**Product**
A brushless servo motor for packaging axes and positioning tables. Our customer supplies these axes to one large machine builder, which reopens its terms every year. Ratings and interfaces must therefore stay fixed, and hand work per motor must stay low. Volume: 10,000 a year.

**Performance**
- 230 V class, 670 W, up to 5,000 rpm both ways
- 1.75 N m continuous at stall, 5.4 N m for seconds
- Customer's drive gives 5 A continuous and 18 A peak
- Shaft end carries 300 N radial at its middle plus 100 N axial either way, for 10,000 hours at top speed
- No holding brake needed

**Must fit**
- Machine face: 70 mm square, 60 j6 pilot 2.5 mm high, four M5 screws on a 75 mm circle, fitted from the motor's side
- Couplings: plain shaft end 12 k6 × 28 mm with an M4 end thread
- Customer's plugs: M18 × 0.75 coupling threads, one for three phases and earth, one with 17 signal positions
- Drive feedback: 128 sine/cosine periods a turn, absolute position over 4,096 turns, and a winding temperature signal

**Size and mass**
- At most 160 mm behind the machine face and 80 mm above the shaft axis, cable outlets facing the shaft end
- At most 2.5 kg
- Each outlet turns by hand through at least 180 degrees, from facing the shaft end

**Environment**
- IP65 with plugs fitted
- 40 °C surroundings, class F insulation

**Maker**
A small-motor maker with its own press shop and winding shop. Its casting dies open in one direction only, without side cores. Coils cannot be wound or joined wire to wire by hand.

The designer's answer:

**Torque inside a 70 mm square**

The flange fixes the frame, so torque has to come from length and flux. A body 69.8 mm square takes a 60 mm stator and still has 4.9 mm of wall at the middle of each side. I choose twelve teeth and ten poles, with a 32.5 mm bore and a 65.8 mm stack. A gearbox would allow a smaller motor, but it adds length and play, and 5,000 rpm at the shaft is within reach directly.

With about 1 T in the gap, one phase of 100 turns links roughly 0.039 Wb. Torque per ampere is 2.12 × 5 pole pairs × 0.039 = 0.41 N m, so 1.75 N m takes 4.3 A. At 5,000 rpm the same flux gives about 125 V between phases, which leaves the 230 V drive room to push current. Fewer turns would use the drive's full 5 A and gain speed that nobody asks for. The peak needs about 15 A, since the teeth saturate.

Top speed means 5,000/60 × 5 = 417 Hz in the stator, hence 0.35 mm M270-35A sheet. The rotor sees nearly steady flux and gets 0.5 mm M400-50A.

**Getting the wire in**

The tooth shoes leave a slot opening of only about 1.5 mm at the bore. In a one-piece ring, a winding nozzle for wire that measures 0.85 mm over its enamel would have only some 0.3 mm a side for its own wall and its clearance. So I split the stator into twelve single teeth. Each is insulated with two folded liners and two PPS caps, machine-wound with 25 turns of 0.75 mm wire, and then slid along dovetails into the ring.

That leaves 24 coil ends. Joining them wire to wire is ruled out, so they drop through a ring-shaped board of polyimide-glass laminate that rests on the caps and forms the star. The three phase leads are soldered to the same board. Epoxy then buries the end turns, the board and its joints. A triple PTC thermistor lies on the end turns, with one bead on a coil of each phase.

**Housing and end plates**

A housing cast in one with its flange would be about 100 mm deep. One degree of draft over that depth takes 1.8 mm from each side, out of a 4.9 mm wall. A sawn 6063 extrusion has no draft and gives the stator a straight bore. The flange, rear shield and rear cover are shallow, and at 10,000 a year they suit die casting in A380, with the fits machined afterwards.

The housing is shrunk on with 0.1 mm. At 180 °C its bore opens by 60 × 23e-6 × 160 = 0.22 mm, so the wound ring slides in. At 110 °C the aluminium outgrows the steel by 0.06 mm, which leaves 0.04 mm of grip. A 3 mm dowel also keys the ring. If it had to hold the peak torque alone it would carry 5.4/0.0295 = 183 N.

Four corner reliefs let the M5 heads sit behind the flange. The flange's own M3 screws go in from the front, and their heads lie 1.8 mm below the machine face.

**Rotor and bearings**

Three rows of ten magnets, 2.8 mm thick, sit on flats of the laminated core. At 5,000 rpm a 3.2 g magnet pulls outward with 0.0032 × 0.014 × 524² = 12 N, which a 0.25 mm aramid band and the bond hold: a row of ten stretches the band with 120/(2π) = 19 N, or 3.5 MPa over 22 mm, and it bears hundreds. The rotor is then 31.5 mm across, with a 0.5 mm gap to the teeth.

I want the rotor to go in after the flange and shield are on, guided between centres, so that its magnets cannot snap on to the teeth. It must therefore pass the front bearing's shoulder. A 6002 is only 32 mm outside, so any useful shoulder would block the rotor. A 6202 at 35 mm leaves a 32 mm shoulder, and the rotor passes with 0.25 mm all round. Catalogues give about 31 mm as its largest shoulder, so the bearing's maker must confirm the narrower land.

The bearings are 94.5 mm apart, and the load acts 29.5 mm ahead of the front one. The front bearing carries 300 × 124/94.5 = 394 N and the rear one 94 N. An outward pull adds to the 40 N preload and makes 140 N axial. The equivalent load is about 0.56 × 394 + 1.8 × 140 = 473 N. With a 7.8 kN rating that gives some 15,000 hours at top speed.

The front bearing locates the shaft. A bevelled circlip wedges its outer ring against the shoulder, and retaining compound stops it creeping. The rear 6001 slides under a wave washer. Directly in aluminium its seat would open by about 0.03 mm more than the bearing at 110 °C, so a steel ring is cast into the shield.

The C45 shaft is safe in torsion: 5.4 N m on 12 mm gives 16 MPa, against some 200 MPa at yield. Bending is mild too: 300 N × 29.5 mm on 15 mm gives 27 MPa at the front bearing. The circlip groove and the step to 12 mm each see 25 MPa; even four times that at their corners is well under the 250 MPa or so that C45 bears in rotating bending. Two opposite keyways carry the core's tongues and keep the balance.

**Encoder, leads and outlets**

The encoder is a bought 36 mm optical unit, drawn into a 1:3 taper by a centre screw. Bolting its body rigidly to the shield would load its bearings with every bit of runout, and with the shift between steel shaft and aluminium housing as they warm. A spring-steel tether stops the body turning and gives in the other directions.

The phase leads and the thermistor's leads pass through a window in the shield, run round the encoder and are tied to screwed-on mounts. The earth lead ends on a post of the shield. All of this is done with the cover off. The contacts are then drawn up through two ports as the cover closes. With no side cores available, the ports are drilled from above and the connector pad is milled flat.

The outlets are bought swivel elbows on screwed bases, 24 mm apart. Each turns until it meets its neighbour. A plastic sleeve in the neck gives the friction and latches the elbow in.

**Order of work and service**

1. Wind the teeth, close the ring, and solder the board.
2. Shrink on the housing and pot the winding.
3. Fit the flange, then the shield.
4. Insert the rotor from the front and fit the circlip.
5. Fit the encoder and tether, then tie the leads.
6. Close the cover, fit the outlets and press in the shaft seal.

To change an encoder, release the contacts from the outlets' inserts, take off the outlets and cover, unplug the encoder and move the leads aside, undo the centre screw and tether, and jack the unit off its taper with an M5 screw. The new unit needs its commutation offset stored.

**Check against the brief**

- Stall torque 1.75 N m: 4.3 A against 5 A by calculation. Heat is to be tested. The winding loses 3 × 4.3² × 0.64 = 36 W cold and about 54 W at 150 °C. The sides, about 0.039 m², shed only some 27 W at 70 K rise, so the machine face must take the other 27 W. The mounting plate for that has to be worked out and agreed with the customer before release.
- Peak 5.4 N m: about 15 A against 18 A, to be tested.
- 5,000 rpm: met on voltage, 125 V against 230 V. 670 W at that speed needs 1.28 N m continuously, to be tested.
- Shaft loads and life: met by calculation, about 15,000 hours against 10,000. Grease life is to be tested.
- Machine face, shaft end and threads: met, with 70 mm square, 60 j6 × 2.5 mm pilot, 75 mm circle, 12 k6 × 28 mm end, M4 and M18 × 0.75. The M5 screws go in from the motor's side, but the connector pad blocks a straight driver from behind at the upper two. They need an angled key laid in the relief.
- Length behind the face: met, 145 of 160 mm over the screw heads, with the outlets facing the shaft end. An outlet turned to the rear reaches 162.5 mm.
- Height above the axis: met, 69.3 of 80 mm.
- Mass: estimated at 2.2 kg, to be weighed.
- Outlet swing: met, 203 degrees for the 180 asked.
- Feedback and temperature signals: met by the bought encoder, with 128 periods and 4,096 turns, and thermistor.
- Insulation class F: to be confirmed. The liner laminate and the resin are of this class. Ordinary FR4 is commonly rated for 130 °C against the 155 °C of class F, so the link board is of polyimide-glass laminate, ordered for at least 155 °C.
- IP65: to be tested with plugs fitted. Housing, cover, shaft and swivels have seals. Dust and water could pass a bare seam at an outlet's hood to the leads and on through the ports, so the outlets are ordered with a rubber frame in that seam. It is 0.7 mm thick and lies in a rebate of the hood. Outside it the hood still meets the elbow metal to metal, which keeps the shell earthed.
- No hand winding or wire-to-wire joints, no side cores: met.
- Low hand work: not shown. Leads are laid and tied and 14 contacts latched by hand, which must be timed on trial motors before release.

Two trade-offs remain. M18 × 0.75 is not a common receptacle thread, so the outlets must be ordered specially. This body also has no room for a brake, and a version with one would be longer.

design.py (build123d, millimetres) builds the pieces and their assembly, and ends with product, the parts list, where each made piece names the folder of its shop programs. Its other words: bodies: what moves as one, the first standing still; joins: how the copies of a body hold; joints: a tree, each at 0 in the pose drawn; after: joints that move first; holds_by: the pair that keeps a setting, or hand, or load; flexible: thin and springy; order: each copy with the way it comes from, and how far; show: about six seconds of the product at work; stands: false if it is held, hung or bolted down; mounted: what a wall, door or bench holds; along: threaded on before the wire is fixed; in_place: wound, tied or threaded where it sits; carries: the load of its use; yearly: how many are made in a year; spec: the ratings, loads, sizes and flows of such a product; drives: what moves each axis; harnesses: wires and cables with their ends, holds and runs, cut to length; tolerances: datums, sizes and fits that matter, by piece. Part 1 of 2:

FILE: design.py
"""Brushless servo motor: 70 mm flange, 12 teeth, 10 poles, 230 V, multi-turn encoder, two swivel connectors."""
import functools
import math

from build123d import *


# The motor's pieces are drawn about z, the shaft's axis: the flange face is z = 0, the body lies at -z, and y is up.

# Flange: IEC 60072, 75 circle, 60 j6 pilot
FLANGE, FLANGE_T, FLANGE_R, FLANGE_EDGE, EAR_EDGE, FLANGE_DRAFT = 70, 8, 4, 0.5, 0.4, 1
MOUNT_CIRCLE, MOUNT_HOLE = 75, 5.8
PILOT_D, PILOT_H = 60, 2.5
PILOT_RECESS_D, HUB_D, HUB_H = 54, 41, 2
NOTCH_AT, NOTCH_W, NOTCH_IN, NOTCH_DEEP = 17, 11.5, 8.3, 4.8
RECESS_FLOOR, FRONT_WALL = -2, 4
LEAST_DRAFT, DRAFT, CORE_DRAFT, LEAD_IN = 0.7, 1.5, 3, 0.5

# Housing
BODY_HALF, BAND_HALF, RELIEF_R, BAND_R = 34.9, 22, 4.2, 0.9
GROOVE = [(BODY_HALF, 8), (32.3, 12), (32.3, 12.8), (BODY_HALF, 15.2)]
HOUSING_END, GROOVE_R = -110, 0.6
WINDING_ROOM_D, SPIGOT_D, FRONT_SEAT_L = 58, 61, 8
FRONT_SPIGOT_L, REAR_SPIGOT_L, SPIGOT_ID, SPIGOT_PLAY = 7.5, 6.5, 55, 0.02  # they centre on lands of 4 and 3 beyond the groove
SPIGOT_GROOVE_D, SPIGOT_GROOVE_W, SPIGOT_GROOVE_AT = 58.6, 2, 2  # for an O-ring 58 x 1.5
SHOULDER_D, SHOULDER_T, SHOULDER_LEAD = 32, 2, 0.3  # the rotor passes this shoulder
DOWEL_D, DOWEL_L, DOWEL_LEAD, DOWEL_AT = 3, 6, 0.3, -89  # clocks and keys the stator from below
RIB_NEAR, RIB_FAR = 18, 30  # the M3 holes lie in the ribs beside the reliefs
RIB_THREAD, RIB_DRILL = 9, 10.5
COVER_SCREWS = [(sx * RIB_FAR, sy * RIB_NEAR) for sy in (1, -1) for sx in (-1, 1)]
SHIELD_SCREWS = [(sx * RIB_NEAR, sy * RIB_FAR) for sy in (1, -1) for sx in (-1, 1)]
FLANGE_SCREWS = [(RIB_FAR, RIB_NEAR), (-RIB_NEAR, RIB_FAR), (-RIB_FAR, -RIB_NEAR), (RIB_NEAR, -RIB_FAR)]
PITCH = {2.5: 0.45, 3: 0.5, 4: 0.7}
CLEAR = {2.5: 2.9, 3: 3.4}
DRILL_POINT = 140

# Bearings (bore, outside, width, inner ring), circlips and shaft seal
FRONT_BEARING, REAR_BEARING = (15, 35, 11, 21.4), (12, 28, 8, 17.1)
FRONT_BEARING_AT, REAR_BEARING_AT = -7, -103
FRONT_BEARING_END, REAR_BEARING_END = FRONT_BEARING_AT - FRONT_BEARING[2], REAR_BEARING_AT - REAR_BEARING[2]
HUB_END = FRONT_BEARING_END - SHOULDER_T
FRONT_SEAT_D = FRONT_BEARING[1] + 0.02  # with room for the retaining compound
BORE_CLIP_D, BORE_CLIP_T, CLIP_BEVEL, CLIP_GROOVE_D = 37, 1.5, 15, 37.8  # the bevel wedges the bearing against its shoulder
SHAFT_CLIP_D, SHAFT_CLIP_T, CLIP_PLAY = 14.3, 1, 0.1  # DIN 471
SEAL_AT, SEAL_W = 1.8, 7
WAVE_OD, WAVE_ID, WAVE_T, WAVE_H = 27.6, 23, 0.3, 1.4  # 2.6 high when free: 40 N of preload

# Stator
TEETH, SHEET, SHEETS = 12, 0.35, 188  # thin sheet, for 417 Hz at top speed
STACK = SHEET * SHEETS
STACK_FRONT = -27
STACK_REAR = STACK_FRONT - STACK
STATOR_D, STATOR_BORE, SHRINK_FIT = 60, 32.5, 0.1  # 0.04 of the fit is left at 110 C
TOOTH_W, SHOE_W, SHOE_AT, YOKE_AT, SLOT_R, PUNCH_R = 4.8, 7, 17.65, 26.7, 0.5, 0.18  # the dies round the laminations' corners by PUNCH_R; they are drawn sharp
TONGUE_AT, TONGUE_NECK, TONGUE_L, TONGUE_FLARE, TONGUE_PLAY = 28.85, 0.8, 0.8, 15, 0.02
BACK_NOTCH_W, BACK_NOTCH_AT = DOWEL_D + 0.1, 28.75
PEG_AT, PEG_HOLE, PEG_W, PEG_H = 26.8, 1.4, 1.3, 1.5  # the peg is square, so that the cap cannot turn
LINER_T, LINER_YOKE, LINER_SHOE, LINER_LAP = 0.25, 4.6, 1.8, 2  # the liner laps each cap
LINER_L = STACK + 2 * LINER_LAP
SADDLE_R, CAP_WALL, CAP_BACK = 0.8, 1, 1.3
SADDLE_H = LINER_LAP + SADDLE_R
CAP_INNER, CAP_OUTER = (7.6, 5.5), (13, 6.8)  # width and height of the cap's two cheeks
CHEEKS = [(SHOE_AT - CAP_WALL / 2, CAP_WALL, CAP_INNER), (YOKE_AT + CAP_BACK / 2, CAP_BACK, CAP_OUTER)]

# Winding: 25 turns a tooth, four coils in series a phase, star; 0.64 ohm a phase, 0.44 N m/A cold and 0.41 hot
WIRE_D, WIRE_PITCH, FIRST_ROW = 0.75, 0.85, 26  # grade 2 enamel fills the pitch
FIRST_LAYER = TOOTH_W / 2 + LINER_T + WIRE_D / 2
LAYERS = [range(0, 10), range(9, 0, -1), range(1, 4), range(3, -1, -1)]  # rows, counted from the yoke
CROSS_RISE = 0.45  # each layer stands off where it crosses the one below
CROSS_HALF = TOOTH_W / 2 + LINER_T - SADDLE_R  # half of an end turn's straight part
COIL_ENDS = [(FIRST_ROW, -FIRST_LAYER), (FIRST_ROW, FIRST_LAYER + (len(LAYERS) - 1) * WIRE_PITCH)]
STALL_TORQUE, PEAK_TORQUE, STALL_AMPS, TOP_RPM = 1.75, 5.4, 4.3, 5000  # hot; the peak takes 15 A, as the teeth saturate

# Link board, thermistors and potting
BOARD_OD, BOARD_ID, BOARD_T, COIL_HOLE, LEAD_OUT = 59.4, 38, 1.6, 1, 0.6
BOARD_AT = STACK_REAR - CAP_OUTER[1]
COIL_TIP = -CAP_OUTER[1] - BOARD_T - LEAD_OUT
PHASE_ANGLE, PHASE_R, PHASE_PITCH, PHASE_HOLE, PHASE_LEAD_D = 237, 21.5, 3.4, 1.4, 1.7
PHASE_PADS = [(PHASE_R, k * PHASE_PITCH) for k in (-1, 0, 1)]
PTC_ANGLES, PTC_EXIT, PTC_R = (300, 360, 420), 278, 21  # one bead on a coil of each phase
PTC_D, PTC_ARC, PTC_SLEEVE_D, PTC_BEND, PTC_NOTCH = 2.4, 20, 2, 2, 3
POTTING_FRONT, POTTING_REAR, POTTING_GAP = -16, BOARD_AT - BOARD_T - 2, 0.5  # the resin buries the board and all its joints

# Rotor
POLES, MAGNETS_IN_ROW, ROTOR_SHEET, ROTOR_SHEETS = 10, 3, 0.5, 132
ROTOR_L = ROTOR_SHEET * ROTOR_SHEETS
ROTOR_REAR = STACK_FRONT - ROTOR_L
MAGNET_L = ROTOR_L / MAGNETS_IN_ROW
MAGNET_W, MAGNET_SEAT, MAGNET_PLAY, ROTOR_D, BAND_T = 7.3, 12.7, 0.15, 31, 0.25
CORE_D, CORE_BORE, CORE_FIT, CORE_BORE_BAND = 27.8, 16, 0.04, 0.026  # sheets and end rings stay tight at their limits, also when hot
KEY_W, KEY_FLOOR, KEY_PLAY, KEY_TIP = 3, 6.5, 0.08, 6.8  # two opposite keyways, which keep the rotor in balance
RING_T, BALANCE_HOLES, BALANCE_CIRCLE, BALANCE_D, BALANCE_DEEP = 4, 12, 24, 4.5, 3

# Shaft; its end is 12 k6 to DIN 748, for an H7 hub
SHAFT_D, SHAFT_TIP, SHAFT_CHAMFER = 12, 31, 0.8
SHAFT_SHOULDER = PILOT_H + 0.5  # a hub that sits on it clears the flange
END_THREAD, END_DRILL, CENTRE_D = 10, 13, 5.5  # DIN 332 M4
COLLAR_D, NECK_D, JOURNAL_FIT, SHAFT_REAR = 19, 15, 0.01, -114
TAPER_D, TAPER_L, TAPER = 9, 7.5, 1 / 3  # the encoder's 1:3 seat
TAPER_THREAD, TAPER_DRILL = 17.5, 20

# Rear shield
SHIELD_T, RIM_SLOPE, RIM_TOP = 3, 9, 36.8
SHIELD_END = HOUSING_END - SHIELD_T
SEAT_OD, SEAT_LIP_D, SEAT_LIP_T, SEAT_KEY_D, SEAT_KEY_W = 31.5, 21, 1, 30.5, 2
SEAT_END = REAR_BEARING_END - WAVE_H - SEAT_LIP_T
REAR_HUB_D, REAR_HUB_END = 36.5, -115
SEAT_D, SEAT_STOCK = REAR_BEARING[1] + 0.01, 0.2  # G6, in which the bearing floats
POST_R, POST_D, POST_END, POST_THREAD, POST_DRILL = 23.5, 7, -125, 5.7, 6.5
TETHER_POSTS, TIE_POSTS, EARTH_POST = (0, 180), (140, 40), 70  # angles
POST_ANGLES = [*TETHER_POSTS, *TIE_POSTS, EARTH_POST]
LIP_OD, LIP_ID, LIP_H, LIP_ARC = 55.6, 51, 2, 70  # centres the cover
WINDOW = (18.5, 27.2, 218, 290)  # radii and angles
CORD, SEAL_LAND, SEAL_GROOVE_W, SEAL_GROOVE_DEEP = 1.2, 1.6, 1.5, 0.95
NIB_D, NIB_H = 1.6, 0.6  # they keep the cover's seal in its groove
SEALED_SCREWS, SCREW_SEAL_D, SCREW_SEAL_DEEP = SHIELD_SCREWS[:2], 6, 0.8  # these two lie inside the cover's seal, and each has an O-ring 4 x 1

# Rear cover
COVER_L, COVER_SLOPE, COVER_WALL, COVER_EDGE = 30, 2.5, 3, 0.6
COVER_END = SHIELD_END - COVER_L
COVER_HALF, COVER_LOW, COVER_HIGH = 34.2, -22.5, 14.2
STEP_HALF, STEP_HIGH = 28.7, 15.6
PAD_HALF, PAD_TOP, PAD_BEVEL_AT, PAD_BEVEL = 26.3, 37, 29, 11
SHOULDER_BLEND, BACK_CHAMFER = 1.5, 0.4
BELLY_R = 31.3
EAR_T, RECESS_R, RECESS_DEEP = 2.5, 3.2, 1
COVER_GROOVE = [(COVER_HALF, 10.3), (33.3, 12.2), (33.3, 12.4), (COVER_HALF, 13.8)]
ROOM_R, ROOM_HALF, ROOM_TOP, ROOM_LOW, ROOM_CORNER, ROOM_HOLLOW = 28, 22, 33, -14, 1.8, 2.6
ROOF_AT, HEAD_ROOM, SCREW_WAY_D = 30.2, 2.3, 4.2
PORT_D, PORT_THREAD, PORT_DRILL, BUSH_T, BUSH_L = 13, 5.1, 5.8, 0.5, 7
KEY_RIB_R, KEY_RIB_W = 24.5, 3  # if the cover is turned over, this rib lands on the earth post
LUG_T, LOCK_WASHER_T = 0.8, 0.4
TIE_MOUNT_W, TIE_MOUNT_T, BRIDGE_AT, BRIDGE_L, BRIDGE_H, TIE_SLOT = 6, 1.2, 6, 5.4, 3.6, (3, 1.2)

# Encoder and its tether
ENCODER_D, ENCODER_FRONT, ENCODER_END, ENCODER_HUB_D, ENCODER_SEAT = 36, -119.5, -137.5, 12, -130
ENCODER_PAD_D, ENCODER_THREAD, JACK_D, JACK_L = 6, 6, 5, 8  # an M5 screw jacks the encoder off its taper
ENCODER_SOCKET = (13, 320, -133.5)  # radius, angle and z of its mouth
TETHER_T, TETHER_OD, TETHER_ID, TETHER_AT = 0.4, 33, 22, -117.5  # 330 N m/rad; 230 and 400 N/mm sideways, 30 along the axis
LEG_AT, LEG_W, LEG_BEND, LEG_END, LEG_CORNER = 18.5, 12, 1.6, 3.2, 3
LEG_H = TETHER_AT - POST_END

# Swivel connectors; drawn standing on the pad, z up, mouth toward +x
CONNECTOR_AT, CONNECTOR_SIDE = -127, 12
BASE_W, BASE_R, BASE_EAR, BASE_H, BASE_HOLES, COLLAR_H = 22, 2, 3.6, 8.4, 17.6, 10.8
BARREL_D, BARREL_AT, BARREL_BACK, BARREL_FRONT, BACK_R = 21, 21.8, -11.5, 20.5, 9.2
ELBOW_SEAM = [(-12, 32), (-0.5, 24.3), (9, 16), (13.5, 10)]
HOOD_SEAL, HOOD_LAND = 0.5, 1.4  # the seal reaches so far into the hood along x and z, which makes it 0.7 thick, and lies so far under the skin
ELBOW_PLAQUE = (9.5, 5, 7.5)  # place, length and height
CHIN_AT, CHIN_D, CHIN_LOW = 18, 4.5, 10.2
NOSE_D, NOSE_PITCH, NOSE_ROOT = 18, 0.75, 17.15  # M18 x 0.75 to DIN 13-4; the plain tip just passes the core of the plug's nut
NOSE_BORE, NOSE_END, NOSE_EDGE, NOSE_COLLAR_D, NOSE_COLLAR_L = 15.6, 35.5, 0.2, 19.2, 1.4
THREAD_FROM, POWER_TURNS, FEEDBACK_TURNS = 23.5, 10, 14  # the power nose has a long plain tip; the feedback nose is threaded almost to its mouth
SHROUD_T, SHROUD_END = 0.5, NOSE_END - 0.3
POWER_PIN_D, POWER_PIN_R, POWER_PIN_TIP = 1.5, 4.3, NOSE_END - 0.8
SPARE_PIN_D, SIGNAL_PIN_D, SIGNAL_PIN_TIP = 1, 0.6, NOSE_END - 4
EARTH_SPRING_AT, EARTH_SPRING_W, EARTH_SPRING_T = 16, 3, 0.3
SWIVEL_D, SLEEVE_AT, SLEEVE_H, SLEEVE_T, SWIVEL_SEAL_AT = 17, 2.5, 3, 1, 8.5
LATCHES, LATCH_H, LATCH_SLOT = 4, 1.5, 0.3  # the springy tongues of the swivel's sleeve
LATCH_FROM, LATCH_ARC, LATCH_GAP, LATCH_SPLAY = 10, 68, 4, 3  # angles; each tip stands 0.4 proud
BARREL_BORE, INSERT_FROM, INSERT_FACE, BASE_SEAL_D, THROAT_R = 13.8, 14, 26, 17, 11
SWIVEL_RANGE = [-9, 203]  # at both ends an elbow meets its neighbour
PORT_SCREWS = [(s * CONNECTOR_SIDE + a * BASE_HOLES / 2, CONNECTOR_AT + b * BASE_HOLES / 2) for s in (-1, 1) for a in (-1, 1) for b in (-1, 1)]

BOTTOM = (Align.CENTER, Align.CENTER, Align.MIN)
TOP = (Align.CENTER, Align.CENTER, Align.MAX)


def slope(degrees):
    return math.tan(math.radians(degrees))


def polar(radius, degrees):
    return radius * math.cos(math.radians(degrees)), radius * math.sin(math.radians(degrees))


POWER_PINS = [polar(POWER_PIN_R, 60 * k) for k in range(4)]  # U, V, W and earth
SPARE_PINS = [polar(POWER_PIN_R, 60 * k) for k in (4, 5)]  # thin and short, for the version with a brake
SIGNAL_PINS = [polar(5, 360 * k / 11) for k in range(11)] + [polar(2.5, 72 * k) for k in range(5)] + [(0, 0)]


def turned(points):
    """A solid of revolution about z, from (radius, z) corners."""
    with BuildPart() as part:
        with BuildSketch(Plane.XZ):
            with BuildLine():
                Polyline(*points, close=True)
            make_face()
        revolve(axis=Axis.Z)
    return part.part


def tapped(size, thread, drill):
    """The room of a blind tapped hole, from z = 0 downward."""
    core = (size - PITCH[size]) / 2
    return turned([(0, 0), (size / 2, 0), (size / 2, -thread), (core, -thread), (core, -drill), (0, -drill - core / slope(DRILL_POINT / 2))])


def outline(points):
    with BuildSketch() as sketch:
        with BuildLine():
            Polyline(*points, close=True)
        make_face()
    return sketch.sketch


def sector(inner, outer, start, end):
    with BuildSketch() as sketch:
        Circle(outer)
        Circle(inner, mode=Mode.SUBTRACT)
        add(outline([(0, 0), *(polar(2 * outer, a) for a in (start, (start + end) / 2, end))]), mode=Mode.INTERSECT)
    return sketch.sketch


def groove_section(corners, sx, sy):
    """A side groove's section, open to the outside, in the quadrant sx, sy."""
    return outline([(sx * x, sy * y) for x, y in [(FLANGE / 2 + 1, corners[0][1]), *corners, (FLANGE / 2 + 1, corners[-1][1])]])


QUADRANTS = [(sx, sy) for sx in (-1, 1) for sy in (-1, 1)]


def body_section():
    """The square body with its four corner reliefs, which let a key reach the mounting screws."""
    with BuildSketch() as sketch:
        Rectangle(2 * BODY_HALF, 2 * BAND_HALF)
        Rectangle(2 * BAND_HALF, 2 * BODY_HALF)
        fillet([v for v in sketch.vertices() if abs(abs(v.X) - abs(v.Y)) < 0.1], RELIEF_R)
        fillet([v for v in sketch.vertices() if max(abs(v.X), abs(v.Y)) > BODY_HALF - 0.1], BAND_R)
    return sketch.sketch


def housing_section():
    """The outside of the extruded profile."""
    with BuildSketch() as sketch:
        add(body_section())
        for sx, sy in QUADRANTS:
            add(groove_section(GROOVE, sx, sy), mode=Mode.SUBTRACT)
        fillet([v for v in sketch.vertices() if abs(v.Y) < RIB_NEAR], GROOVE_R)
    return sketch.sketch


def housing_bore():
    """The housing's inside from front to rear, as (radius, z): the flange's seat, a shoulder, the stator's seat, the shield's seat."""
    seat, shoulder = SPIGOT_D / 2, WINDING_ROOM_D / 2
    return [
        (seat + LEAD_IN, -FLANGE_T), (seat, -FLANGE_T - 1), (seat, -FLANGE_T - FRONT_SEAT_L), (shoulder, -FLANGE_T - FRONT_SEAT_L),
        (shoulder, STACK_FRONT), (STATOR_D / 2, STACK_FRONT), (STATOR_D / 2, STACK_REAR),
        (seat, STACK_REAR - 2), (seat, HOUSING_END + 1), (seat + LEAD_IN, HOUSING_END),
    ]


def make_housing():
    with BuildPart() as part:
        with BuildSketch(Plane.XY.offset(HOUSING_END)):
            add(housing_section())
        extrude(amount=-HOUSING_END - FLANGE_T)
        add(turned([(0, -FLANGE_T), *housing_bore(), (0, HOUSING_END)]), mode=Mode.SUBTRACT)
        with Locations(*[Location((x, y, HOUSING_END), (180, 0, 0)) for x, y in COVER_SCREWS + SHIELD_SCREWS], *[(x, y, -FLANGE_T) for x, y in FLANGE_SCREWS]):
            add(tapped(3, RIB_THREAD, RIB_DRILL), mode=Mode.SUBTRACT)
        with Locations(Location((0, -BODY_HALF, DOWEL_AT), (90, 0, 0))):
            CounterSinkHole(DOWEL_D / 2, DOWEL_D / 2 + DOWEL_LEAD, depth=DOWEL_L, counter_sink_angle=90)
    return part.part


def flange_body(stock=0):
    """The flange with its pilot, spigot and solid hub; stock is left on the faces that are machined."""
    lean, back, floor = slope(CORE_DRAFT), -FLANGE_T - stock, RECESS_FLOOR - FRONT_WALL
    pilot, spigot, tip, top = PILOT_D / 2 + stock, (SPIGOT_D - SPIGOT_PLAY) / 2 + stock, -FLANGE_T - FRONT_SPIGOT_L, PILOT_H + stock
    with BuildPart() as part:
        with BuildSketch(Plane.XY.offset(back)):
            RectangleRounded(FLANGE, FLANGE, FLANGE_R)
        extrude(amount=stock - back, taper=FLANGE_DRAFT)
        chamfer(part.edges().group_by(Axis.Z)[-1], FLANGE_EDGE + stock)
        with BuildSketch(Plane.XY.offset(-NOTCH_DEEP)):  # notches for the heads of the flange screws
            with PolarLocations(0, 4):
                with Locations((FLANGE / 2, NOTCH_AT)):
                    SlotOverall(2 * NOTCH_IN, NOTCH_W)
        extrude(amount=NOTCH_DEEP + 1, taper=-CORE_DRAFT, mode=Mode.SUBTRACT)
        add(turned([(0, HUB_H + stock), (HUB_D / 2 + 2, HUB_H + stock), (HUB_D / 2 + 2, top), (pilot - LEAD_IN, top), (pilot, top - LEAD_IN), (pilot + stock / 2, 0),
                    (spigot + stock / 2, -FLANGE_T), (spigot, tip + LEAD_IN), (spigot - LEAD_IN, tip),
                    (HUB_D / 2 + 2, tip), (HUB_D / 2 + 2, HUB_END), (0, HUB_END)]))
        for start, end, outer in ((RECESS_FLOOR, PILOT_H + 1, PILOT_RECESS_D / 2), (floor, HUB_END, SPIGOT_ID / 2)):  # recesses on both sides of the wall
            spread = abs(end - start) * lean
            with BuildPart(mode=Mode.SUBTRACT) as recess:
                add(turned([(HUB_D / 2, end), (HUB_D / 2 + spread, start), (outer, start), (outer + spread, end)]))
                fillet(recess.edges().filter_by(GeomType.CIRCLE).filter_by_position(Axis.Z, start - 0.1, start + 0.1), 1)
    return part.part


def make_front_flange():
    seat, groove, clip, under = FRONT_SEAT_D / 2, CLIP_GROOVE_D / 2, FRONT_BEARING_AT + BORE_CLIP_T, FRONT_BEARING_AT - 2 * CLIP_PLAY
    with BuildPart() as part:
        add(flange_body())
        with BuildPart(mode=Mode.SUBTRACT):  # the ears' rear edges are broken
            with BuildSketch(Plane.XY.offset(-FLANGE_T)):
                with GridLocations(FLANGE, FLANGE, 2, 2):
                    Rectangle(FLANGE - 2 * BAND_HALF, FLANGE - 2 * BAND_HALF)
            extrude(amount=EAR_EDGE)
            with BuildSketch(Plane.XY.offset(-FLANGE_T)):
                RectangleRounded(FLANGE - 2 * EAR_EDGE, FLANGE - 2 * EAR_EDGE, FLANGE_R - EAR_EDGE)
            extrude(amount=2 * EAR_EDGE, taper=-45, mode=Mode.SUBTRACT)
        add(turned([
            (0, HUB_H), (seat + LEAD_IN, HUB_H), (seat, HUB_H - 2 * LEAD_IN),
            (seat, clip), (groove, clip - (groove - seat) * slope(CLIP_BEVEL)), (groove, under), (seat, under),
            (seat, FRONT_BEARING_END), (SHOULDER_D / 2 + SHOULDER_LEAD, FRONT_BEARING_END), (SHOULDER_D / 2, FRONT_BEARING_END - 2 * LEAD_IN), (SHOULDER_D / 2, HUB_END), (0, HUB_END),
        ]), mode=Mode.SUBTRACT)
        with BuildSketch(Plane.XY.offset(-FLANGE_T - SPIGOT_GROOVE_AT)):
            Circle(SPIGOT_D / 2)
            Circle(SPIGOT_GROOVE_D / 2, mode=Mode.SUBTRACT)
        extrude(amount=SPIGOT_GROOVE_W / 2, both=True, mode=Mode.SUBTRACT)
        with Locations(*FLANGE_SCREWS):
            Hole(CLEAR[3] / 2)
        with Locations(Location((0, 0, -FLANGE_T), (180, 0, 0))):
            with PolarLocations(MOUNT_CIRCLE / 2, 4, 45):
                CounterSinkHole(MOUNT_HOLE / 2, MOUNT_HOLE / 2 + LEAD_IN, counter_sink_angle=90)
    return part.part


def mouth_section(grow=0):
    """The cover's opening, made larger all round by grow."""
    with BuildSketch() as sketch:
        Circle(ROOM_R + grow)
        Rectangle(2 * (ROOM_HALF + grow), ROOM_TOP + grow, align=(Align.CENTER, Align.MIN))
        Rectangle(2 * (ROOM_R + grow), grow - ROOM_LOW, align=(Align.CENTER, Align.MAX))
        corners = [v for v in sketch.vertices() if abs(v.Y) > 1]
        hollow = [Vector(v) for v in corners if Vector(v).length < ROOM_R + grow + 0.01]
        fillet([v for v in corners if Vector(v) not in hollow], ROOM_CORNER + grow)
        fillet([v for v in sketch.vertices() if Vector(v) in hollow], ROOM_HOLLOW - grow)
    return sketch.sketch


def rearward(z):
    """A sketch plane at z that faces the rear, with y still up."""
    return Plane((0, 0, z), x_dir=(-1, 0, 0), z_dir=(0, 0, -1))


def seat_outside():
    """The steel ring's outside, front to rear, with the groove that keys it into the shield."""
    key = (REAR_BEARING_AT + REAR_BEARING_END) / 2
    return [(SEAT_OD / 2, REAR_BEARING_AT), (SEAT_OD / 2, key), (SEAT_KEY_D / 2, key), (SEAT_KEY_D / 2, key - SEAT_KEY_W), (SEAT_OD / 2, key - SEAT_KEY_W), (SEAT_OD / 2, SEAT_END), (SEAT_LIP_D / 2, SEAT_END)]


def seat_ring(stock=0):
    """The steel seat; it is cast in with stock in its bore."""
    bore, floor = SEAT_D / 2 - stock, SEAT_END + SEAT_LIP_T
    return turned([*seat_outside(), (SEAT_LIP_D / 2, floor), (bore, floor), (bore, REAR_BEARING_AT - LEAD_IN), (bore + LEAD_IN, REAR_BEARING_AT)])


def make_seat_ring():
    return seat_ring()


def rim_grooves():
    """Where the housing's side grooves shrink to the cover's."""
    with BuildPart() as part:
        for sx, sy in QUADRANTS:
            loft([Pos(0, 0, z) * groove_section(corners, sx, sy).face() for z, corners in ((HOUSING_END + LEAD_IN, GROOVE), (SHIELD_END - LEAD_IN, COVER_GROOVE))])
    return part.part


def shield_body(stock=0):
    """The shield without its drilled and cut features; stock is left on the faces that are machined."""
    lean = slope(CORE_DRAFT)
    cast = lean if stock else 0
    with BuildPart() as part:
        with BuildSketch(rearward(HOUSING_END + LEAD_IN)):
            add(body_section())
        extrude(amount=SHIELD_T + 2 * LEAD_IN, taper=RIM_SLOPE)
        with BuildSketch(rearward(HOUSING_END + LEAD_IN)):
            RectangleRounded(2 * PAD_HALF, RIM_TOP, BAND_R, align=(Align.CENTER, Align.MIN))
        extrude(amount=SHIELD_T + 2 * LEAD_IN, taper=CORE_DRAFT)
        add(turned([(0, HOUSING_END), (SPIGOT_ID / 2 + 1, HOUSING_END), (SPIGOT_ID / 2 + 2, HOUSING_END + stock), (FLANGE, HOUSING_END + stock),
                    (FLANGE, SHIELD_END - stock), (LIP_OD / 2 + 0.2, SHIELD_END - stock), (LIP_OD / 2, SHIELD_END), (0, SHIELD_END)]), mode=Mode.INTERSECT)
        add(rim_grooves(), mode=Mode.SUBTRACT)
        spigot, tip = (SPIGOT_D - SPIGOT_PLAY) / 2 + stock, HOUSING_END + REAR_SPIGOT_L
        add(turned([(SPIGOT_ID / 2, HOUSING_END), (SPIGOT_ID / 2 + REAR_SPIGOT_L * lean, tip), (spigot - LEAD_IN, tip), (spigot, tip - LEAD_IN), (spigot + REAR_SPIGOT_L * cast, HOUSING_END)]))
        add(turned([(0, REAR_BEARING_AT), (REAR_HUB_D / 2 - (REAR_BEARING_AT - HOUSING_END) * lean, REAR_BEARING_AT), (REAR_HUB_D / 2, HOUSING_END), (REAR_HUB_D / 2, SHIELD_END), (REAR_HUB_D / 2 - 1, REAR_HUB_END), (0, REAR_HUB_END)]))
        with BuildSketch(rearward(SHIELD_END)):
            with PolarLocations(0, 2):
                add(sector(LIP_ID / 2, LIP_OD / 2 + LEAD_IN, -LIP_ARC / 2, LIP_ARC / 2))
        extrude(amount=LIP_H, taper=2 * CORE_DRAFT)
        if not stock:
            add(turned([(LIP_OD / 2, SHIELD_END), (LIP_OD / 2, SHIELD_END - LIP_H + LEAD_IN), (LIP_OD / 2 - LEAD_IN, SHIELD_END - LIP_H), (LIP_OD, SHIELD_END - LIP_H), (LIP_OD, SHIELD_END)]), mode=Mode.SUBTRACT)
        with BuildSketch(rearward(SHIELD_END)):  # posts for the tether, the tie mounts and the earth lead
            with Locations(*[polar(POST_R, 180 - angle) for angle in POST_ANGLES]):
                Circle(POST_D / 2)
        extrude(amount=SHIELD_END - POST_END + stock, taper=DRAFT)
        add(shield_window(), mode=Mode.SUBTRACT)
        add(turned([(0, REAR_BEARING_AT), *seat_outside(), (SEAT_LIP_D / 2 + LEAD_IN, REAR_HUB_END), (0, REAR_HUB_END)]), mode=Mode.SUBTRACT)
    return part.part


def shield_window():
    """The opening for the leads of winding and thermistors."""
    inner, outer, start, end = WINDOW
    with BuildPart() as part:
        for z, less in ((SHIELD_END - 1, 0), (HOUSING_END + 1, 0.3)):
            with BuildSketch(Plane.XY.offset(z)) as sketch:
                add(sector(inner + less, outer - less, start + 3 * less, end - 3 * less))
                fillet(sketch.vertices(), 1.5 - less)
        loft(ruled=True)
    return part.part


def make_rear_shield():
    with BuildPart() as part:
        add(shield_body())
        with BuildSketch(Plane.XY.offset(HOUSING_END + SPIGOT_GROOVE_AT)):
            Circle(SPIGOT_D / 2)
            Circle(SPIGOT_GROOVE_D / 2, mode=Mode.SUBTRACT)
        extrude(amount=SPIGOT_GROOVE_W / 2, both=True, mode=Mode.SUBTRACT)
        with BuildSketch(Plane.XY.offset(SHIELD_END)):
            add(mouth_section(SEAL_LAND + SEAL_GROOVE_W / 2))
            add(mouth_section(SEAL_LAND - SEAL_GROOVE_W / 2), mode=Mode.SUBTRACT)
        extrude(amount=SEAL_GROOVE_DEEP, mode=Mode.SUBTRACT)
        with Locations(*[(x, y, HOUSING_END) for x, y in COVER_SCREWS + SHIELD_SCREWS]):
            Hole(CLEAR[3] / 2)
        with Locations(*[(x, y, HOUSING_END) for x, y in SEALED_SCREWS]):
            Hole(SCREW_SEAL_D / 2, SCREW_SEAL_DEEP)
        with Locations(*[Location((*polar(POST_R, angle), POST_END), (180, 0, 0)) for angle in POST_ANGLES]):
            add(tapped(3, POST_THREAD, POST_DRILL), mode=Mode.SUBTRACT)
    return part.part


@functools.cache
def cover_body(stock=0):
    """The cover's outside as cast; the pad's top still has its draft."""
    front = SHIELD_END + stock
    top = PAD_TOP + COVER_L * slope(COVER_SLOPE) + 0.3
    length = front - COVER_END
    with BuildPart() as part:
        for half, low, high in ((COVER_HALF, COVER_LOW, COVER_HIGH), (STEP_HALF, 0, STEP_HIGH), (PAD_HALF, 0, top)):
            with BuildSketch(rearward(front)):
                with Locations((0, (low + high) / 2)):
                    Rectangle(2 * half, high - low)
            extrude(amount=length, taper=COVER_SLOPE)
        split(bisect_by=Plane((0, PAD_TOP + 0.25, COVER_END), z_dir=(0, 1, -slope(LEAST_DRAFT))), keep=Keep.BOTTOM)
        with BuildPart():
            with Locations((0, 0, front)):
                Cone(BELLY_R - length * slope(COVER_SLOPE), BELLY_R, length, align=TOP)
            split(bisect_by=Plane.XZ)
        lengthwise = [e for e in part.edges() if e.bounding_box().size.Z > COVER_L - 1]
        shoulders = [e.center() for e in lengthwise if abs(e.center().X) > STEP_HALF and e.center().Y > 0]
        fillet([e for e in lengthwise if e.center() not in shoulders], COVER_EDGE)
        fillet([e for e in part.edges() if e.center() in shoulders], SHOULDER_BLEND)
        chamfer(part.faces().sort_by(Axis.Z)[0].edges(), BACK_CHAMFER)
        split(bisect_by=Plane((0, PAD_BEVEL_AT, COVER_END), z_dir=(0, -slope(PAD_BEVEL), 1)))
        with BuildSketch(rearward(front)):  # ears for the two short screws
            with Locations((0, (BAND_HALF - 0.2) / 2 + COVER_HIGH / 2 - 1)):
                RectangleRounded(2 * COVER_HALF - 0.2, BAND_HALF - 0.2 - COVER_HIGH + 2, BAND_R)
        extrude(amount=EAR_T + stock, taper=CORE_DRAFT)
        with BuildSketch(rearward(COVER_END + RECESS_DEEP)):  # corner recesses for the two long screws
            with Locations(*[(side * (RIB_FAR + RECESS_R), -RIB_NEAR - RECESS_R) for side in (-1, 1)]):
                RectangleRounded(4 * RECESS_R, 4 * RECESS_R, RECESS_R)
        extrude(amount=2 * RECESS_DEEP, taper=-RIM_SLOPE, mode=Mode.SUBTRACT)
        for sx, sy in QUADRANTS:  # the side grooves run out as the cover narrows
            extrude(Pos(0, 0, SHIELD_END + 1) * groove_section(COVER_GROOVE, sx, sy), COVER_L + 2, dir=(-sx * slope(LEAST_DRAFT), 0, -1), mode=Mode.SUBTRACT)
    return part.part


@functools.cache
def cover_room():
    """The cover's hollow."""
    mouth, floor = SHIELD_END + 1, COVER_END + COVER_WALL
    with BuildPart() as part:
        with BuildSketch(rearward(mouth)) as sketch:
            add(mouth_section())
            with Locations((0, ROOF_AT)):  # ribs under the roof take the connectors' screws
                Rectangle(FLANGE, FLANGE, align=(Align.CENTER, Align.MIN), mode=Mode.SUBTRACT)
            with Locations(*[(side * CONNECTOR_SIDE, ROOF_AT) for side in (-1, 1)]):
                RectangleRounded(PORT_D - 2, 2 * (ROOM_TOP - ROOF_AT) - 0.2, ROOM_CORNER)
            fillet([v for v in sketch.vertices() if abs(v.Y - ROOF_AT) < 0.01 and abs(v.X) > ROOM_HALF - 0.1], ROOM_CORNER)
        extrude(amount=mouth - floor, taper=DRAFT)
        chamfer(part.faces().sort_by(Axis.Z)[0].edges(), 0.8)
        with BuildSketch(rearward(mouth)):  # room for the heads of the upper shield screws
            add(mouth_section(0.1))
        extrude(amount=HEAD_ROOM + 1, taper=DRAFT)
        with BuildSketch(rearward(mouth)):
            with PolarLocations(ROOM_R, 1, -EARTH_POST):
                SlotOverall(2 * (ROOM_R - KEY_RIB_R), KEY_RIB_W)
        extrude(amount=mouth - floor, taper=-DRAFT, mode=Mode.SUBTRACT)
    return part.part


def screw_ways():
    """The cored holes of the two long screws."""
    with BuildPart() as part:
        with Locations(*[(x, y, COVER_END + RECESS_DEEP) for x, y in COVER_SCREWS[2:]]):
            Cone(CLEAR[3] / 2, SCREW_WAY_D / 2, COVER_L, align=BOTTOM)
    return part.part


def make_rear_cover():
    with BuildPart() as part:
        add(cover_body())
        add(cover_room(), mode=Mode.SUBTRACT)
        split(bisect_by=Plane((0, PAD_TOP, 0), z_dir=(0, 1, 0)), keep=Keep.BOTTOM)
        with Locations(*[Location((side * CONNECTOR_SIDE, PAD_TOP, CONNECTOR_AT), (-90, 0, 0)) for side in (-1, 1)]):
            CounterSinkHole(PORT_D / 2, PORT_D / 2 + LEAD_IN, depth=PAD_TOP - ROOF_AT + 2, counter_sink_angle=90)
        with Locations(*[Location((x, PAD_TOP, z), (-90, 0, 0)) for x, z in PORT_SCREWS]):
            add(tapped(2.5, PORT_THREAD, PORT_DRILL), mode=Mode.SUBTRACT)
        with Locations(*[(x, y, SHIELD_END) for x, y in COVER_SCREWS[:2]]):
            Hole(CLEAR[3] / 2)
        add(screw_ways(), mode=Mode.SUBTRACT)
    return part.part


def shaft_profile():
    """The shaft's outside, from its tip to its rear end, as (radius, z)."""
    front, rear, core = (FRONT_BEARING[0] + JOURNAL_FIT) / 2, (REAR_BEARING[0] + JOURNAL_FIT) / 2, (CORE_BORE + CORE_FIT) / 2
    collar_end, core_end = STACK_FRONT + RING_T, ROTOR_REAR - RING_T
    return [
        (SHAFT_D / 2 - SHAFT_CHAMFER, SHAFT_TIP), (SHAFT_D / 2, SHAFT_TIP - SHAFT_CHAMFER), (SHAFT_D / 2, SHAFT_SHOULDER),
        (front - LEAD_IN, SHAFT_SHOULDER), (front, SHAFT_SHOULDER - 3 * LEAD_IN), (front, FRONT_BEARING_END),
        (COLLAR_D / 2, FRONT_BEARING_END), (COLLAR_D / 2, collar_end),
        (core, collar_end), (core, core_end), (NECK_D / 2, core_end - 2), (NECK_D / 2, REAR_BEARING_AT),
        (rear, REAR_BEARING_AT), (rear, SHAFT_REAR + 2 * LEAD_IN), (rear - LEAD_IN, SHAFT_REAR),
    ]


def make_shaft():
    with BuildPart() as part:
        add(turned([(0, SHAFT_TIP), *shaft_profile(), (0, SHAFT_REAR)]))
        with BuildSketch(Plane.XY.offset(FRONT_BEARING_AT - CLIP_PLAY)):
            Circle(COLLAR_D / 2)
            Circle(SHAFT_CLIP_D / 2, mode=Mode.SUBTRACT)
        extrude(amount=SHAFT_CLIP_T + CLIP_PLAY, mode=Mode.SUBTRACT)
        for side in (-1, 1):
            with BuildSketch(Plane((side * KEY_FLOOR, 0, (STACK_FRONT + REAR_BEARING_AT) / 2), x_dir=(0, 0, 1), z_dir=(side, 0, 0))):
                SlotCenterToCenter(STACK_FRONT - REAR_BEARING_AT, KEY_W)
            extrude(amount=KEY_W, mode=Mode.SUBTRACT)
        with Locations((0, 0, SHAFT_TIP)):
            add(tapped(4, END_THREAD, END_DRILL), mode=Mode.SUBTRACT)
            add(turned([(0, 0), (CENTRE_D / 2, 0), (0, -CENTRE_D / 2 / slope(30))]), mode=Mode.SUBTRACT)
        with Locations(Location((0, 0, SHAFT_REAR), (180, 0, 0))):
            add(tapped(4, TAPER_THREAD, TAPER_DRILL), mode=Mode.SUBTRACT)
            add(turned([(0, 0), (TAPER_D / 2, 0), ((TAPER_D - TAPER * TAPER_L) / 2, -TAPER_L), ((TAPER_D - TAPER * TAPER_L) / 2, -TAPER_L - 1), (0, -TAPER_L - 1)]), mode=Mode.SUBTRACT)
    return part.part


def dovetail(angle, play=0):
    """The tongue on a tooth's joint face at that angle; with play, the groove that takes it."""
    half = [(TONGUE_NECK / 2 + play + y * slope(TONGUE_FLARE), y) for y in (-LEAD_IN, TONGUE_L + play)]
    return outline([Vector(TONGUE_AT + side * x, y).rotate(Axis.Z, angle) for side in (1, -1) for x, y in half[::side]])


def make_stator_lamination():
    """One tooth with its piece of yoke; a dovetail locks it to its neighbour, and the notch in its back takes the dowel."""
    half = 180 / TEETH
    with BuildPart() as part:
        with BuildSketch():
            add(sector(STATOR_BORE / 2, (STATOR_D + SHRINK_FIT) / 2, -half, half))
            for side in (-1, 1):
                slot = [(0, SHOE_W / 2), (SHOE_AT, SHOE_W / 2), (SHOE_AT, TOOTH_W / 2), (YOKE_AT, TOOTH_W / 2), (YOKE_AT, STATOR_D), (0, STATOR_D)]
                add(outline([(x, side * y) for x, y in slot]), mode=Mode.SUBTRACT)
            add(dovetail(half))
            add(dovetail(-half, TONGUE_PLAY), mode=Mode.SUBTRACT)
            with Locations((BACK_NOTCH_AT, 0)):
                Rectangle(DOWEL_L, BACK_NOTCH_W, align=(Align.MIN, Align.CENTER), mode=Mode.SUBTRACT)
            with Locations((PEG_AT, 0)):
                Rectangle(PEG_HOLE, PEG_HOLE, mode=Mode.SUBTRACT)
        extrude(amount=SHEET)
    return part.part


def make_slot_liner():
    """A channel of film that lines one side of a tooth; its web lies on z = 0, its length runs along y."""
    web = YOKE_AT - SHOE_AT
    with BuildPart() as part:
        with BuildSketch(Plane.XZ) as sketch:
            add(outline([(0, 0), (web, 0), (web, LINER_YOKE), (web - LINER_T, LINER_YOKE), (web - LINER_T, LINER_T), (LINER_T, LINER_T), (LINER_T, LINER_SHOE), (0, LINER_SHOE)]))
            fillet(sketch.vertices().group_by(Axis.Y)[1], SLOT_R - LINER_T)
            fillet(sketch.vertices().group_by(Axis.Y)[0], SLOT_R)
        extrude(amount=LINER_L / 2, both=True)
    return part.part


def make_tooth_cap():
    """Insulates one end of a tooth: a saddle between two cheeks, flush with the iron so that the liners run on over it. The outer cheek carries the link board."""
    with BuildPart() as part:
        with BuildSketch(Plane.YZ.offset(SHOE_AT - CAP_WALL / 2)) as saddle:
            Trapezoid(TOOTH_W, SADDLE_H, 90 - LEAST_DRAFT, align=(Align.CENTER, Align.MIN))
            fillet(saddle.vertices().group_by(Axis.Y)[-1], SADDLE_R)
        extrude(amount=YOKE_AT - SHOE_AT + CAP_WALL)
        for middle, wall, (width, height) in CHEEKS:
            with BuildSketch():
                with Locations((middle, 0)):
                    Rectangle(wall, width)
            extrude(amount=height, taper=LEAST_DRAFT)
        with BuildSketch():
            with Locations(((SHOE_AT + YOKE_AT) / 2, 0)):
                RectangleRounded(YOKE_AT - SHOE_AT - 2, TOOTH_W - 2 * CAP_BACK, 0.8)
        extrude(amount=SADDLE_H - CAP_BACK, taper=10, mode=Mode.SUBTRACT)
        with BuildSketch(Plane.XY.reverse()):
            with Locations((PEG_AT, 0)):
                RectangleRounded(PEG_W, PEG_W, 0.3)
        extrude(amount=PEG_H, taper=CORE_DRAFT)
    return part.part


def coil_straights():
    """The wire's straight runs in turn. A turn runs forward, steps to its next place as it rounds the front cap, runs back and crosses the rear cap."""
    places = [(layer, FIRST_ROW - row * WIRE_PITCH, FIRST_LAYER + layer * WIRE_PITCH) for layer, rows in enumerate(LAYERS) for row in rows]
    ends = []
    for (a, x0, y0), (b, x1, y1) in zip(places, places[1:]):
        over, under, between = (y0 + y1) / 2 - CROSS_HALF, y1 - CROSS_HALF, (x0 + x1) / 2
        front, rear = STACK + LINER_LAP + (a + b) * CROSS_RISE, -LINER_LAP
        ends += [(x0, -y0, rear), (x0, -y0, front), (between, over - y0, front + over), (between, y1 - over, front + over),
                 (x1, y1, front), (x1, y1, rear), (x1, CROSS_HALF, rear - under), (x1, -CROSS_HALF, rear - under)]
    ends = [(*COIL_ENDS[0], COIL_TIP), *ends[1:-3], (*COIL_ENDS[1], COIL_TIP)]
    return [Edge.make_line(start, end) for start, end in zip(ends[::2], ends[1::2])]


def make_coil():
    """Enamelled wire on a tooth that stands from z = 0 to STACK; both ends run down through the link board."""
    straights = coil_straights()
    with BuildPart() as part:
        path = straights[:1]
        for before, after in zip(straights, straights[1:]):
            start, end = before @ 1, after @ 0
            pull = 0.55 * abs(end.Z - start.Z)
            stepping = abs(end.X - start.X) > 0.01
            path += [Edge.make_bezier(start, start + before % 1 * pull, end - after % 0 * pull, end) if stepping else Edge.make_tangent_arc(start, before % 1, end), after]
        with BuildSketch(Plane.XY.offset(COIL_TIP)):
            with Locations(COIL_ENDS[0]):
                RegularPolygon(WIRE_D / 2, 10, major_radius=False)  # round wire
        sweep(path=Wire(path), clean=False)
    return part.part


def board_holes():
    """Places on the link board, seen from the rear: each coil's start and finish, and the three phase leads."""
    def seen(x, y, angle):
        place = Vector(x, y).rotate(Axis.Z, angle)
        return -place.X, place.Y
    return [[seen(*end, 360 * k / TEETH) for end in COIL_ENDS] for k in range(TEETH)], [seen(*pad, PHASE_ANGLE) for pad in PHASE_PADS]


def make_link_board():
    coils, phases = board_holes()
    with BuildPart() as part:
        with BuildSketch():
            Circle(BOARD_OD / 2)
            Circle(BOARD_ID / 2, mode=Mode.SUBTRACT)
            with Locations(*[end for coil in coils for end in coil]):
                Circle(COIL_HOLE / 2, mode=Mode.SUBTRACT)
            with Locations(*phases):
                Circle(PHASE_HOLE / 2, mode=Mode.SUBTRACT)
            with PolarLocations(BOARD_ID / 2, 1, 180 - PTC_EXIT):  # the thermistors' leads pass here, clear of all copper
                SlotCenterToCenter(2 * PTC_R - BOARD_ID, PTC_NOTCH, mode=Mode.SUBTRACT)
        extrude(amount=BOARD_T)
    return part.part


PTC_AT, PTC_END = BOARD_AT + PTC_D / 2, POTTING_REAR - 1


def make_thermistor(grow=0):
    """Three beads in series, which the board holds down on the end turns; beads and leads lie in one insulating sleeve."""
    start = PTC_EXIT + math.degrees(math.atan(PTC_BEND / PTC_R))
    with BuildPart() as part:
        for d, first, arc in [(PTC_SLEEVE_D, start, PTC_ANGLES[-1] - start), *[(PTC_D, angle - PTC_ARC / 2, PTC_ARC) for angle in PTC_ANGLES]]:
            with BuildSketch(Plane.XZ.rotated((0, 0, first))):
                with Locations((PTC_R, PTC_AT)):
                    Circle(d / 2 + grow)
            revolve(axis=Axis.Z, revolution_arc=arc)
        with BuildLine(Plane.YZ.rotated((0, 0, start)).offset(PTC_R)) as way_out:
            FilletPolyline((0.5, PTC_AT), (-PTC_BEND, PTC_AT), (-PTC_BEND, PTC_END), radius=PTC_BEND)
        with BuildSketch(Plane.XZ.rotated((0, 0, start))):
            with Locations((PTC_R, PTC_AT)):
                Circle(PTC_SLEEVE_D / 2 + grow)
        sweep(path=Wire(way_out.line.edges().sort_by(Axis.Z)[:2]))
    return part.part


def potting(wall, rise):
    """Epoxy round the end turns, from the stack's end at z = 0; wall is its outline as (radius, z)."""
    with BuildPart() as tooth:
        for layer, rows in list(enumerate(LAYERS))[1::2]:
            start, half = FIRST_ROW - (max(rows) + 1) * WIRE_PITCH, FIRST_LAYER + (layer + 0.5) * WIRE_PITCH
            with BuildSketch(Plane.YZ.offset(start)):
                RectangleRounded(2 * half, 2 * (LINER_LAP + half - CROSS_HALF + 2 * layer * rise), half - CROSS_HALF - 0.1)
            extrude(amount=YOKE_AT - start)
        for middle, thick, (width, height) in CHEEKS:
            with Locations((middle, 0, 0)):
                Box(thick + 0.2, width, 2 * height)
        with Locations((YOKE_AT - LINER_T / 2, 0, 0)):
            Box(LINER_T, TOOTH_W + 2 * LINER_YOKE, 2 * LINER_LAP)
        if not rise:
            with Locations(*[(x, -y, 0) for x, y in COIL_ENDS]):
                Cylinder(COIL_HOLE / 2, -2 * COIL_TIP)
    with BuildPart() as part:
        add(turned([(STATOR_BORE / 2, 0), *wall]))
        with PolarLocations(0, TEETH):
            add(tooth.part, mode=Mode.SUBTRACT)
    return part.part


def make_front_potting():
    length, hub, hub_end = POTTING_FRONT - STACK_FRONT, HUB_D / 2 + 2 * POTTING_GAP, HUB_END - STACK_FRONT - POTTING_GAP
    return potting([(WINDING_ROOM_D / 2, 0), (WINDING_ROOM_D / 2, length), (hub, length), (hub - POTTING_GAP, hub_end), (STATOR_BORE / 2, hub_end)], CROSS_RISE)


def make_rear_potting():
    length, hub, hub_end = STACK_REAR - POTTING_REAR, REAR_HUB_D / 2, STACK_REAR - REAR_BEARING_AT - POTTING_GAP
    with BuildPart() as part:
        add(potting([(STATOR_D / 2, 0), (SPIGOT_D / 2, 2), (SPIGOT_D / 2, length), (hub + POTTING_GAP, length), (hub, hub_end), (STATOR_BORE / 2, hub_end)], 0))
        with Locations(Rot(180, 0, 0) * Pos(0, 0, -STACK_REAR)):
            with Locations((0, 0, BOARD_AT - BOARD_T)):
                add(tube(BOARD_OD, BOARD_ID, BOARD_T), mode=Mode.SUBTRACT)
            add(make_thermistor(0.03), mode=Mode.SUBTRACT)
            with Locations(*[Rot(0, 0, PHASE_ANGLE) * Pos(*pad, POTTING_REAR) for pad in PHASE_PADS]):
                Cylinder(PHASE_LEAD_D / 2, BOARD_AT - BOARD_T - POTTING_REAR, align=BOTTOM, mode=Mode.SUBTRACT)
    return part.part


def make_rotor_lamination():
    with BuildPart() as part:
        with BuildSketch():
            Circle(CORE_D / 2)
            with PolarLocations(MAGNET_SEAT, POLES):
                Rectangle(CORE_D / 2 - MAGNET_SEAT + 0.1, MAGNET_W + MAGNET_PLAY, align=(Align.MIN, Align.CENTER), mode=Mode.SUBTRACT)
            Circle(CORE_BORE / 2, mode=Mode.SUBTRACT)
            with PolarLocations(KEY_TIP, 2):  # tongues line up the magnet seats and carry the torque
                Rectangle(KEY_W, KEY_W - KEY_PLAY, align=(Align.MIN, Align.CENTER))
        extrude(amount=ROTOR_SHEET)
    return part.part


def make_magnet():
    with BuildPart() as part:
        with BuildSketch() as sketch:
            with Locations((MAGNET_SEAT, 0)):
                Rectangle(ROTOR_D, MAGNET_W, align=(Align.MIN, Align.CENTER))
            Circle(ROTOR_D / 2, mode=Mode.INTERSECT)
            chamfer(sketch.vertices().group_by(Axis.X)[0], 0.2)
        extrude(amount=MAGNET_L)
    return part.part


def tube(outside, bore, length):
    with BuildPart() as part:
        Cylinder(outside / 2, length, align=BOTTOM)
        Hole(bore / 2)
    return part.part


def make_magnet_band():
    return tube(ROTOR_D + 2 * BAND_T, ROTOR_D, ROTOR_L + RING_T)


def make_end_ring():
    with BuildPart() as part:
        add(tube(ROTOR_D, CORE_BORE, RING_T))
        chamfer(part.edges().filter_by(GeomType.CIRCLE), LEAD_IN)
        with Locations((0, 0, RING_T)):
            with PolarLocations(BALANCE_CIRCLE / 2, BALANCE_HOLES):
                Hole(BALANCE_D / 2, BALANCE_DEEP)
    return part.part

def make_inner_ring(bearing):
    with BuildPart() as part:
        add(tube(bearing[3], bearing[0], bearing[2]))
        with Locations((0, 0, bearing[2] / 2)):
            Torus((bearing[0] + bearing[1]) / 4, bearing[2] / 4 + 0.03, mode=Mode.SUBTRACT)
    return part.part


def make_outer_ring(bearing):
    """The outer ring with its shields and the row of balls, which runs in the inner ring's groove."""
    with BuildPart() as part:
        Cylinder(bearing[1] / 2, bearing[2], align=BOTTOM)
        chamfer(part.edges().filter_by(GeomType.CIRCLE), 0.3)
        Hole(bearing[3] / 2 + 0.05)
        with Locations((0, 0, bearing[2] / 2)):
            Torus((bearing[0] + bearing[1]) / 4, bearing[2] / 4)
    return part.part


def make_bore_circlip():
    """A bevelled ring with the outline of DIN 472 35 x 1.5."""
    seat, rim = FRONT_SEAT_D / 2, CLIP_GROOVE_D / 2
    with BuildPart() as part:
        with BuildSketch():
            Circle(BORE_CLIP_D / 2)
            with Locations((0, -0.7)):
                Circle(15.8, mode=Mode.SUBTRACT)
            add(sector(13.1, BORE_CLIP_D / 2, 238, 302))
            Rectangle(6.8, BORE_CLIP_D, align=(Align.CENTER, Align.MAX), mode=Mode.SUBTRACT)
            with Locations(polar(15.6, 248), polar(15.6, 292)):
                Circle(1.25, mode=Mode.SUBTRACT)
        extrude(amount=BORE_CLIP_T)
        add(turned([(seat, BORE_CLIP_T), (rim, BORE_CLIP_T), (rim, BORE_CLIP_T - (rim - seat) * slope(CLIP_BEVEL))]), mode=Mode.SUBTRACT)
    return part.part


def make_shaft_circlip():
    """DIN 471 15 x 1."""
    with BuildPart() as part:
        with BuildSketch():
            with Locations((0, 0.45)):
                Circle(8.9)
            add(sector(SHAFT_CLIP_D / 2, 10.7, 238, 302))
            Circle(SHAFT_CLIP_D / 2, mode=Mode.SUBTRACT)
            Rectangle(3.3, SHAFT_CLIP_D, align=(Align.CENTER, Align.MAX), mode=Mode.SUBTRACT)
            with Locations(polar(9, 249), polar(9, 291)):
                Circle(0.85, mode=Mode.SUBTRACT)
        extrude(amount=SHAFT_CLIP_T)
    return part.part


def make_shaft_seal():
    """DIN 3760 A 15 x 35 x 7; the air side is z = 0."""
    shaft, bore = FRONT_BEARING[0] / 2, FRONT_SEAT_D / 2
    with BuildPart() as part:
        add(turned([(bore - 0.7, 0), (bore, -0.7), (bore, 0.7 - SEAL_W), (bore - 0.7, -SEAL_W), (bore - 2.5, -SEAL_W), (bore - 2.5, -2),
                    (shaft + 2.3, -2), (shaft + 2, -3.5), (shaft + 2.8, -4.6), (shaft + 2.3, -6.6), (shaft + 1.6, -6.6), (shaft, -5.2), (shaft, -4.9), (shaft + 1.4, -2), (shaft + 1.5, 0)]))
    return part.part


def make_wave_washer():
    def wave(radius):
        rise = (WAVE_H - WAVE_T) / 2
        return Edge.make_spline([(*polar(radius, a), rise + rise * math.cos(math.radians(3 * a))) for a in range(0, 360, 10)], periodic=True)
    with BuildPart() as part:
        extrude(Face.make_surface_from_curves(wave(WAVE_ID / 2), wave(WAVE_OD / 2)), amount=WAVE_T, dir=(0, 0, 1))
    return part.part


def make_o_ring(bore, cord):
    with BuildPart() as part:
        Torus((bore + cord) / 2, cord / 2)
    return part.part


def make_cover_seal():
    """A round bead, moulded to the run of the shield's groove, with nibs that grip its walls."""
    path = mouth_section(SEAL_LAND).face().outer_wire()
    with BuildPart() as part:
        with BuildSketch(Plane(path @ 0, x_dir=(0, 0, 1), z_dir=path % 0)):
            Circle(CORD / 2)
        sweep(path=path)
        with Locations(*[edge @ at for edge in path.edges() if edge.length > 10 for at in (0.2, 0.8)]):
            Cylinder(NIB_D / 2, NIB_H)
    return part.part


def tether_ring(to_posts, to_encoder):
    """The tether's ring in the flat, with its two pairs of arms reaching so far."""
    with BuildSketch() as sketch:
        Circle(TETHER_OD / 2)
        Rectangle(2 * to_posts, LEG_W)
        Rectangle(LEG_W, 2 * to_encoder)
        fillet([v for v in sketch.vertices() if Vector(v).length < TETHER_OD / 2 + 0.01], 1)
        Circle(TETHER_ID / 2, mode=Mode.SUBTRACT)
    return sketch.sketch


def make_tether():
    """Holds the encoder's body against turning. Two legs stand on the shield and two, at right angles, carry the encoder:
    each pair gives sideways in one direction, and the ring gives along the axis."""
    root, outside, toe = LEG_AT - LEG_BEND, LEG_AT + TETHER_T, POST_R + LEG_END
    heel = [(LEG_AT, TETHER_T), (root - 1, TETHER_T), (root - 1, 0), (outside, 0)]
    ends = {"post": [(outside, LEG_H), (toe, LEG_H), (toe, LEG_H + TETHER_T), (LEG_AT, LEG_H + TETHER_T)], "encoder": [(outside, LEG_H + LEG_END), (LEG_AT, LEG_H + LEG_END)]}
    bends = {LEG_BEND: [Vector(LEG_AT, TETHER_T), Vector(outside, LEG_H)], LEG_BEND + TETHER_T: [Vector(outside, 0), Vector(LEG_AT, LEG_H + TETHER_T)]}
    with BuildPart() as part:
        extrude(tether_ring(root, root), amount=TETHER_T)
        for angle, end in zip(range(0, 360, 90), 2 * list(ends.values())):
            with BuildSketch(Plane.XZ.rotated((0, 0, angle))) as leg:
                add(outline(heel + end))
                for radius, corners in bends.items():
                    fillet([v for v in leg.vertices() if Vector(v) in corners], radius)
            extrude(amount=LEG_W / 2, both=True)
        tips = [e for e in part.edges() if e.length < 2 * TETHER_T and (abs(e.center().X) > toe - 0.01 or e.center().Z > LEG_H + LEG_END - 0.01)]
        fillet(tips, LEG_CORNER)
        with PolarLocations(POST_R, 2):
            Hole(CLEAR[3] / 2)
        with Locations(Location((0, 0, LEG_H), (90, 0, 0))):
            Hole(CLEAR[2.5] / 2)
    return part.part


def make_tie_mount():
    """A screw-on tab with a bridge for one cable tie."""
    with BuildPart() as part:
        with BuildSketch():
            Circle(TIE_MOUNT_W / 2)
            Rectangle(BRIDGE_AT, TIE_MOUNT_W, align=(Align.MIN, Align.CENTER))
            Circle(CLEAR[3] / 2, mode=Mode.SUBTRACT)
        extrude(amount=TIE_MOUNT_T)
        with BuildSketch(Plane.XZ):
            with Locations((BRIDGE_AT, BRIDGE_H / 2)):
                RectangleRounded(BRIDGE_L, BRIDGE_H, 0.8)
                Rectangle(*TIE_SLOT, mode=Mode.SUBTRACT)
        extrude(amount=TIE_MOUNT_W / 2, both=True)
    return part.part


ENCODER_PADS = [Location((0, side * LEG_AT, POST_END), (-90 * side, 0, 0)) for side in (-1, 1)]


def make_encoder_body():
    radius, angle, z = ENCODER_SOCKET
    with BuildPart() as part:
        with Locations((0, 0, ENCODER_END)):
            add(tube(ENCODER_D, ENCODER_HUB_D + 0.1, ENCODER_FRONT - ENCODER_END))
        chamfer(part.edges().filter_by(GeomType.CIRCLE).group_by(Axis.Z)[0], 1)
        with Locations(*ENCODER_PADS):
            Cylinder(ENCODER_PAD_D / 2, 2, align=TOP)
            Cylinder(2.5 / 2, ENCODER_THREAD, align=TOP, mode=Mode.SUBTRACT)
        with Locations(Rot(0, 0, angle) * Pos(radius, 0, z)):  # recess and socket for a JST GH plug of 8 ways
            Box(ENCODER_D, 15, 9, align=(Align.MIN, Align.CENTER, Align.CENTER), mode=Mode.SUBTRACT)
            Box(6.2, 11.5, 4.4, mode=Mode.SUBTRACT)
    return part.part


def make_encoder_shaft():
    length, thread, bore = TAPER_L - 0.5, JACK_D / 2, JACK_D / 2 + 0.1
    with BuildPart() as part:
        add(turned([(bore, SHAFT_REAR + length), ((TAPER_D - TAPER * length) / 2, SHAFT_REAR + length), (TAPER_D / 2, SHAFT_REAR), (TAPER_D / 2, POST_END),
                    (ENCODER_HUB_D / 2, POST_END), (ENCODER_HUB_D / 2, ENCODER_END + 1), (4, ENCODER_END + 1), (4, ENCODER_SEAT),
                    (thread, ENCODER_SEAT), (thread, ENCODER_SEAT + JACK_L), (bore, ENCODER_SEAT + JACK_L)]))
    return part.part
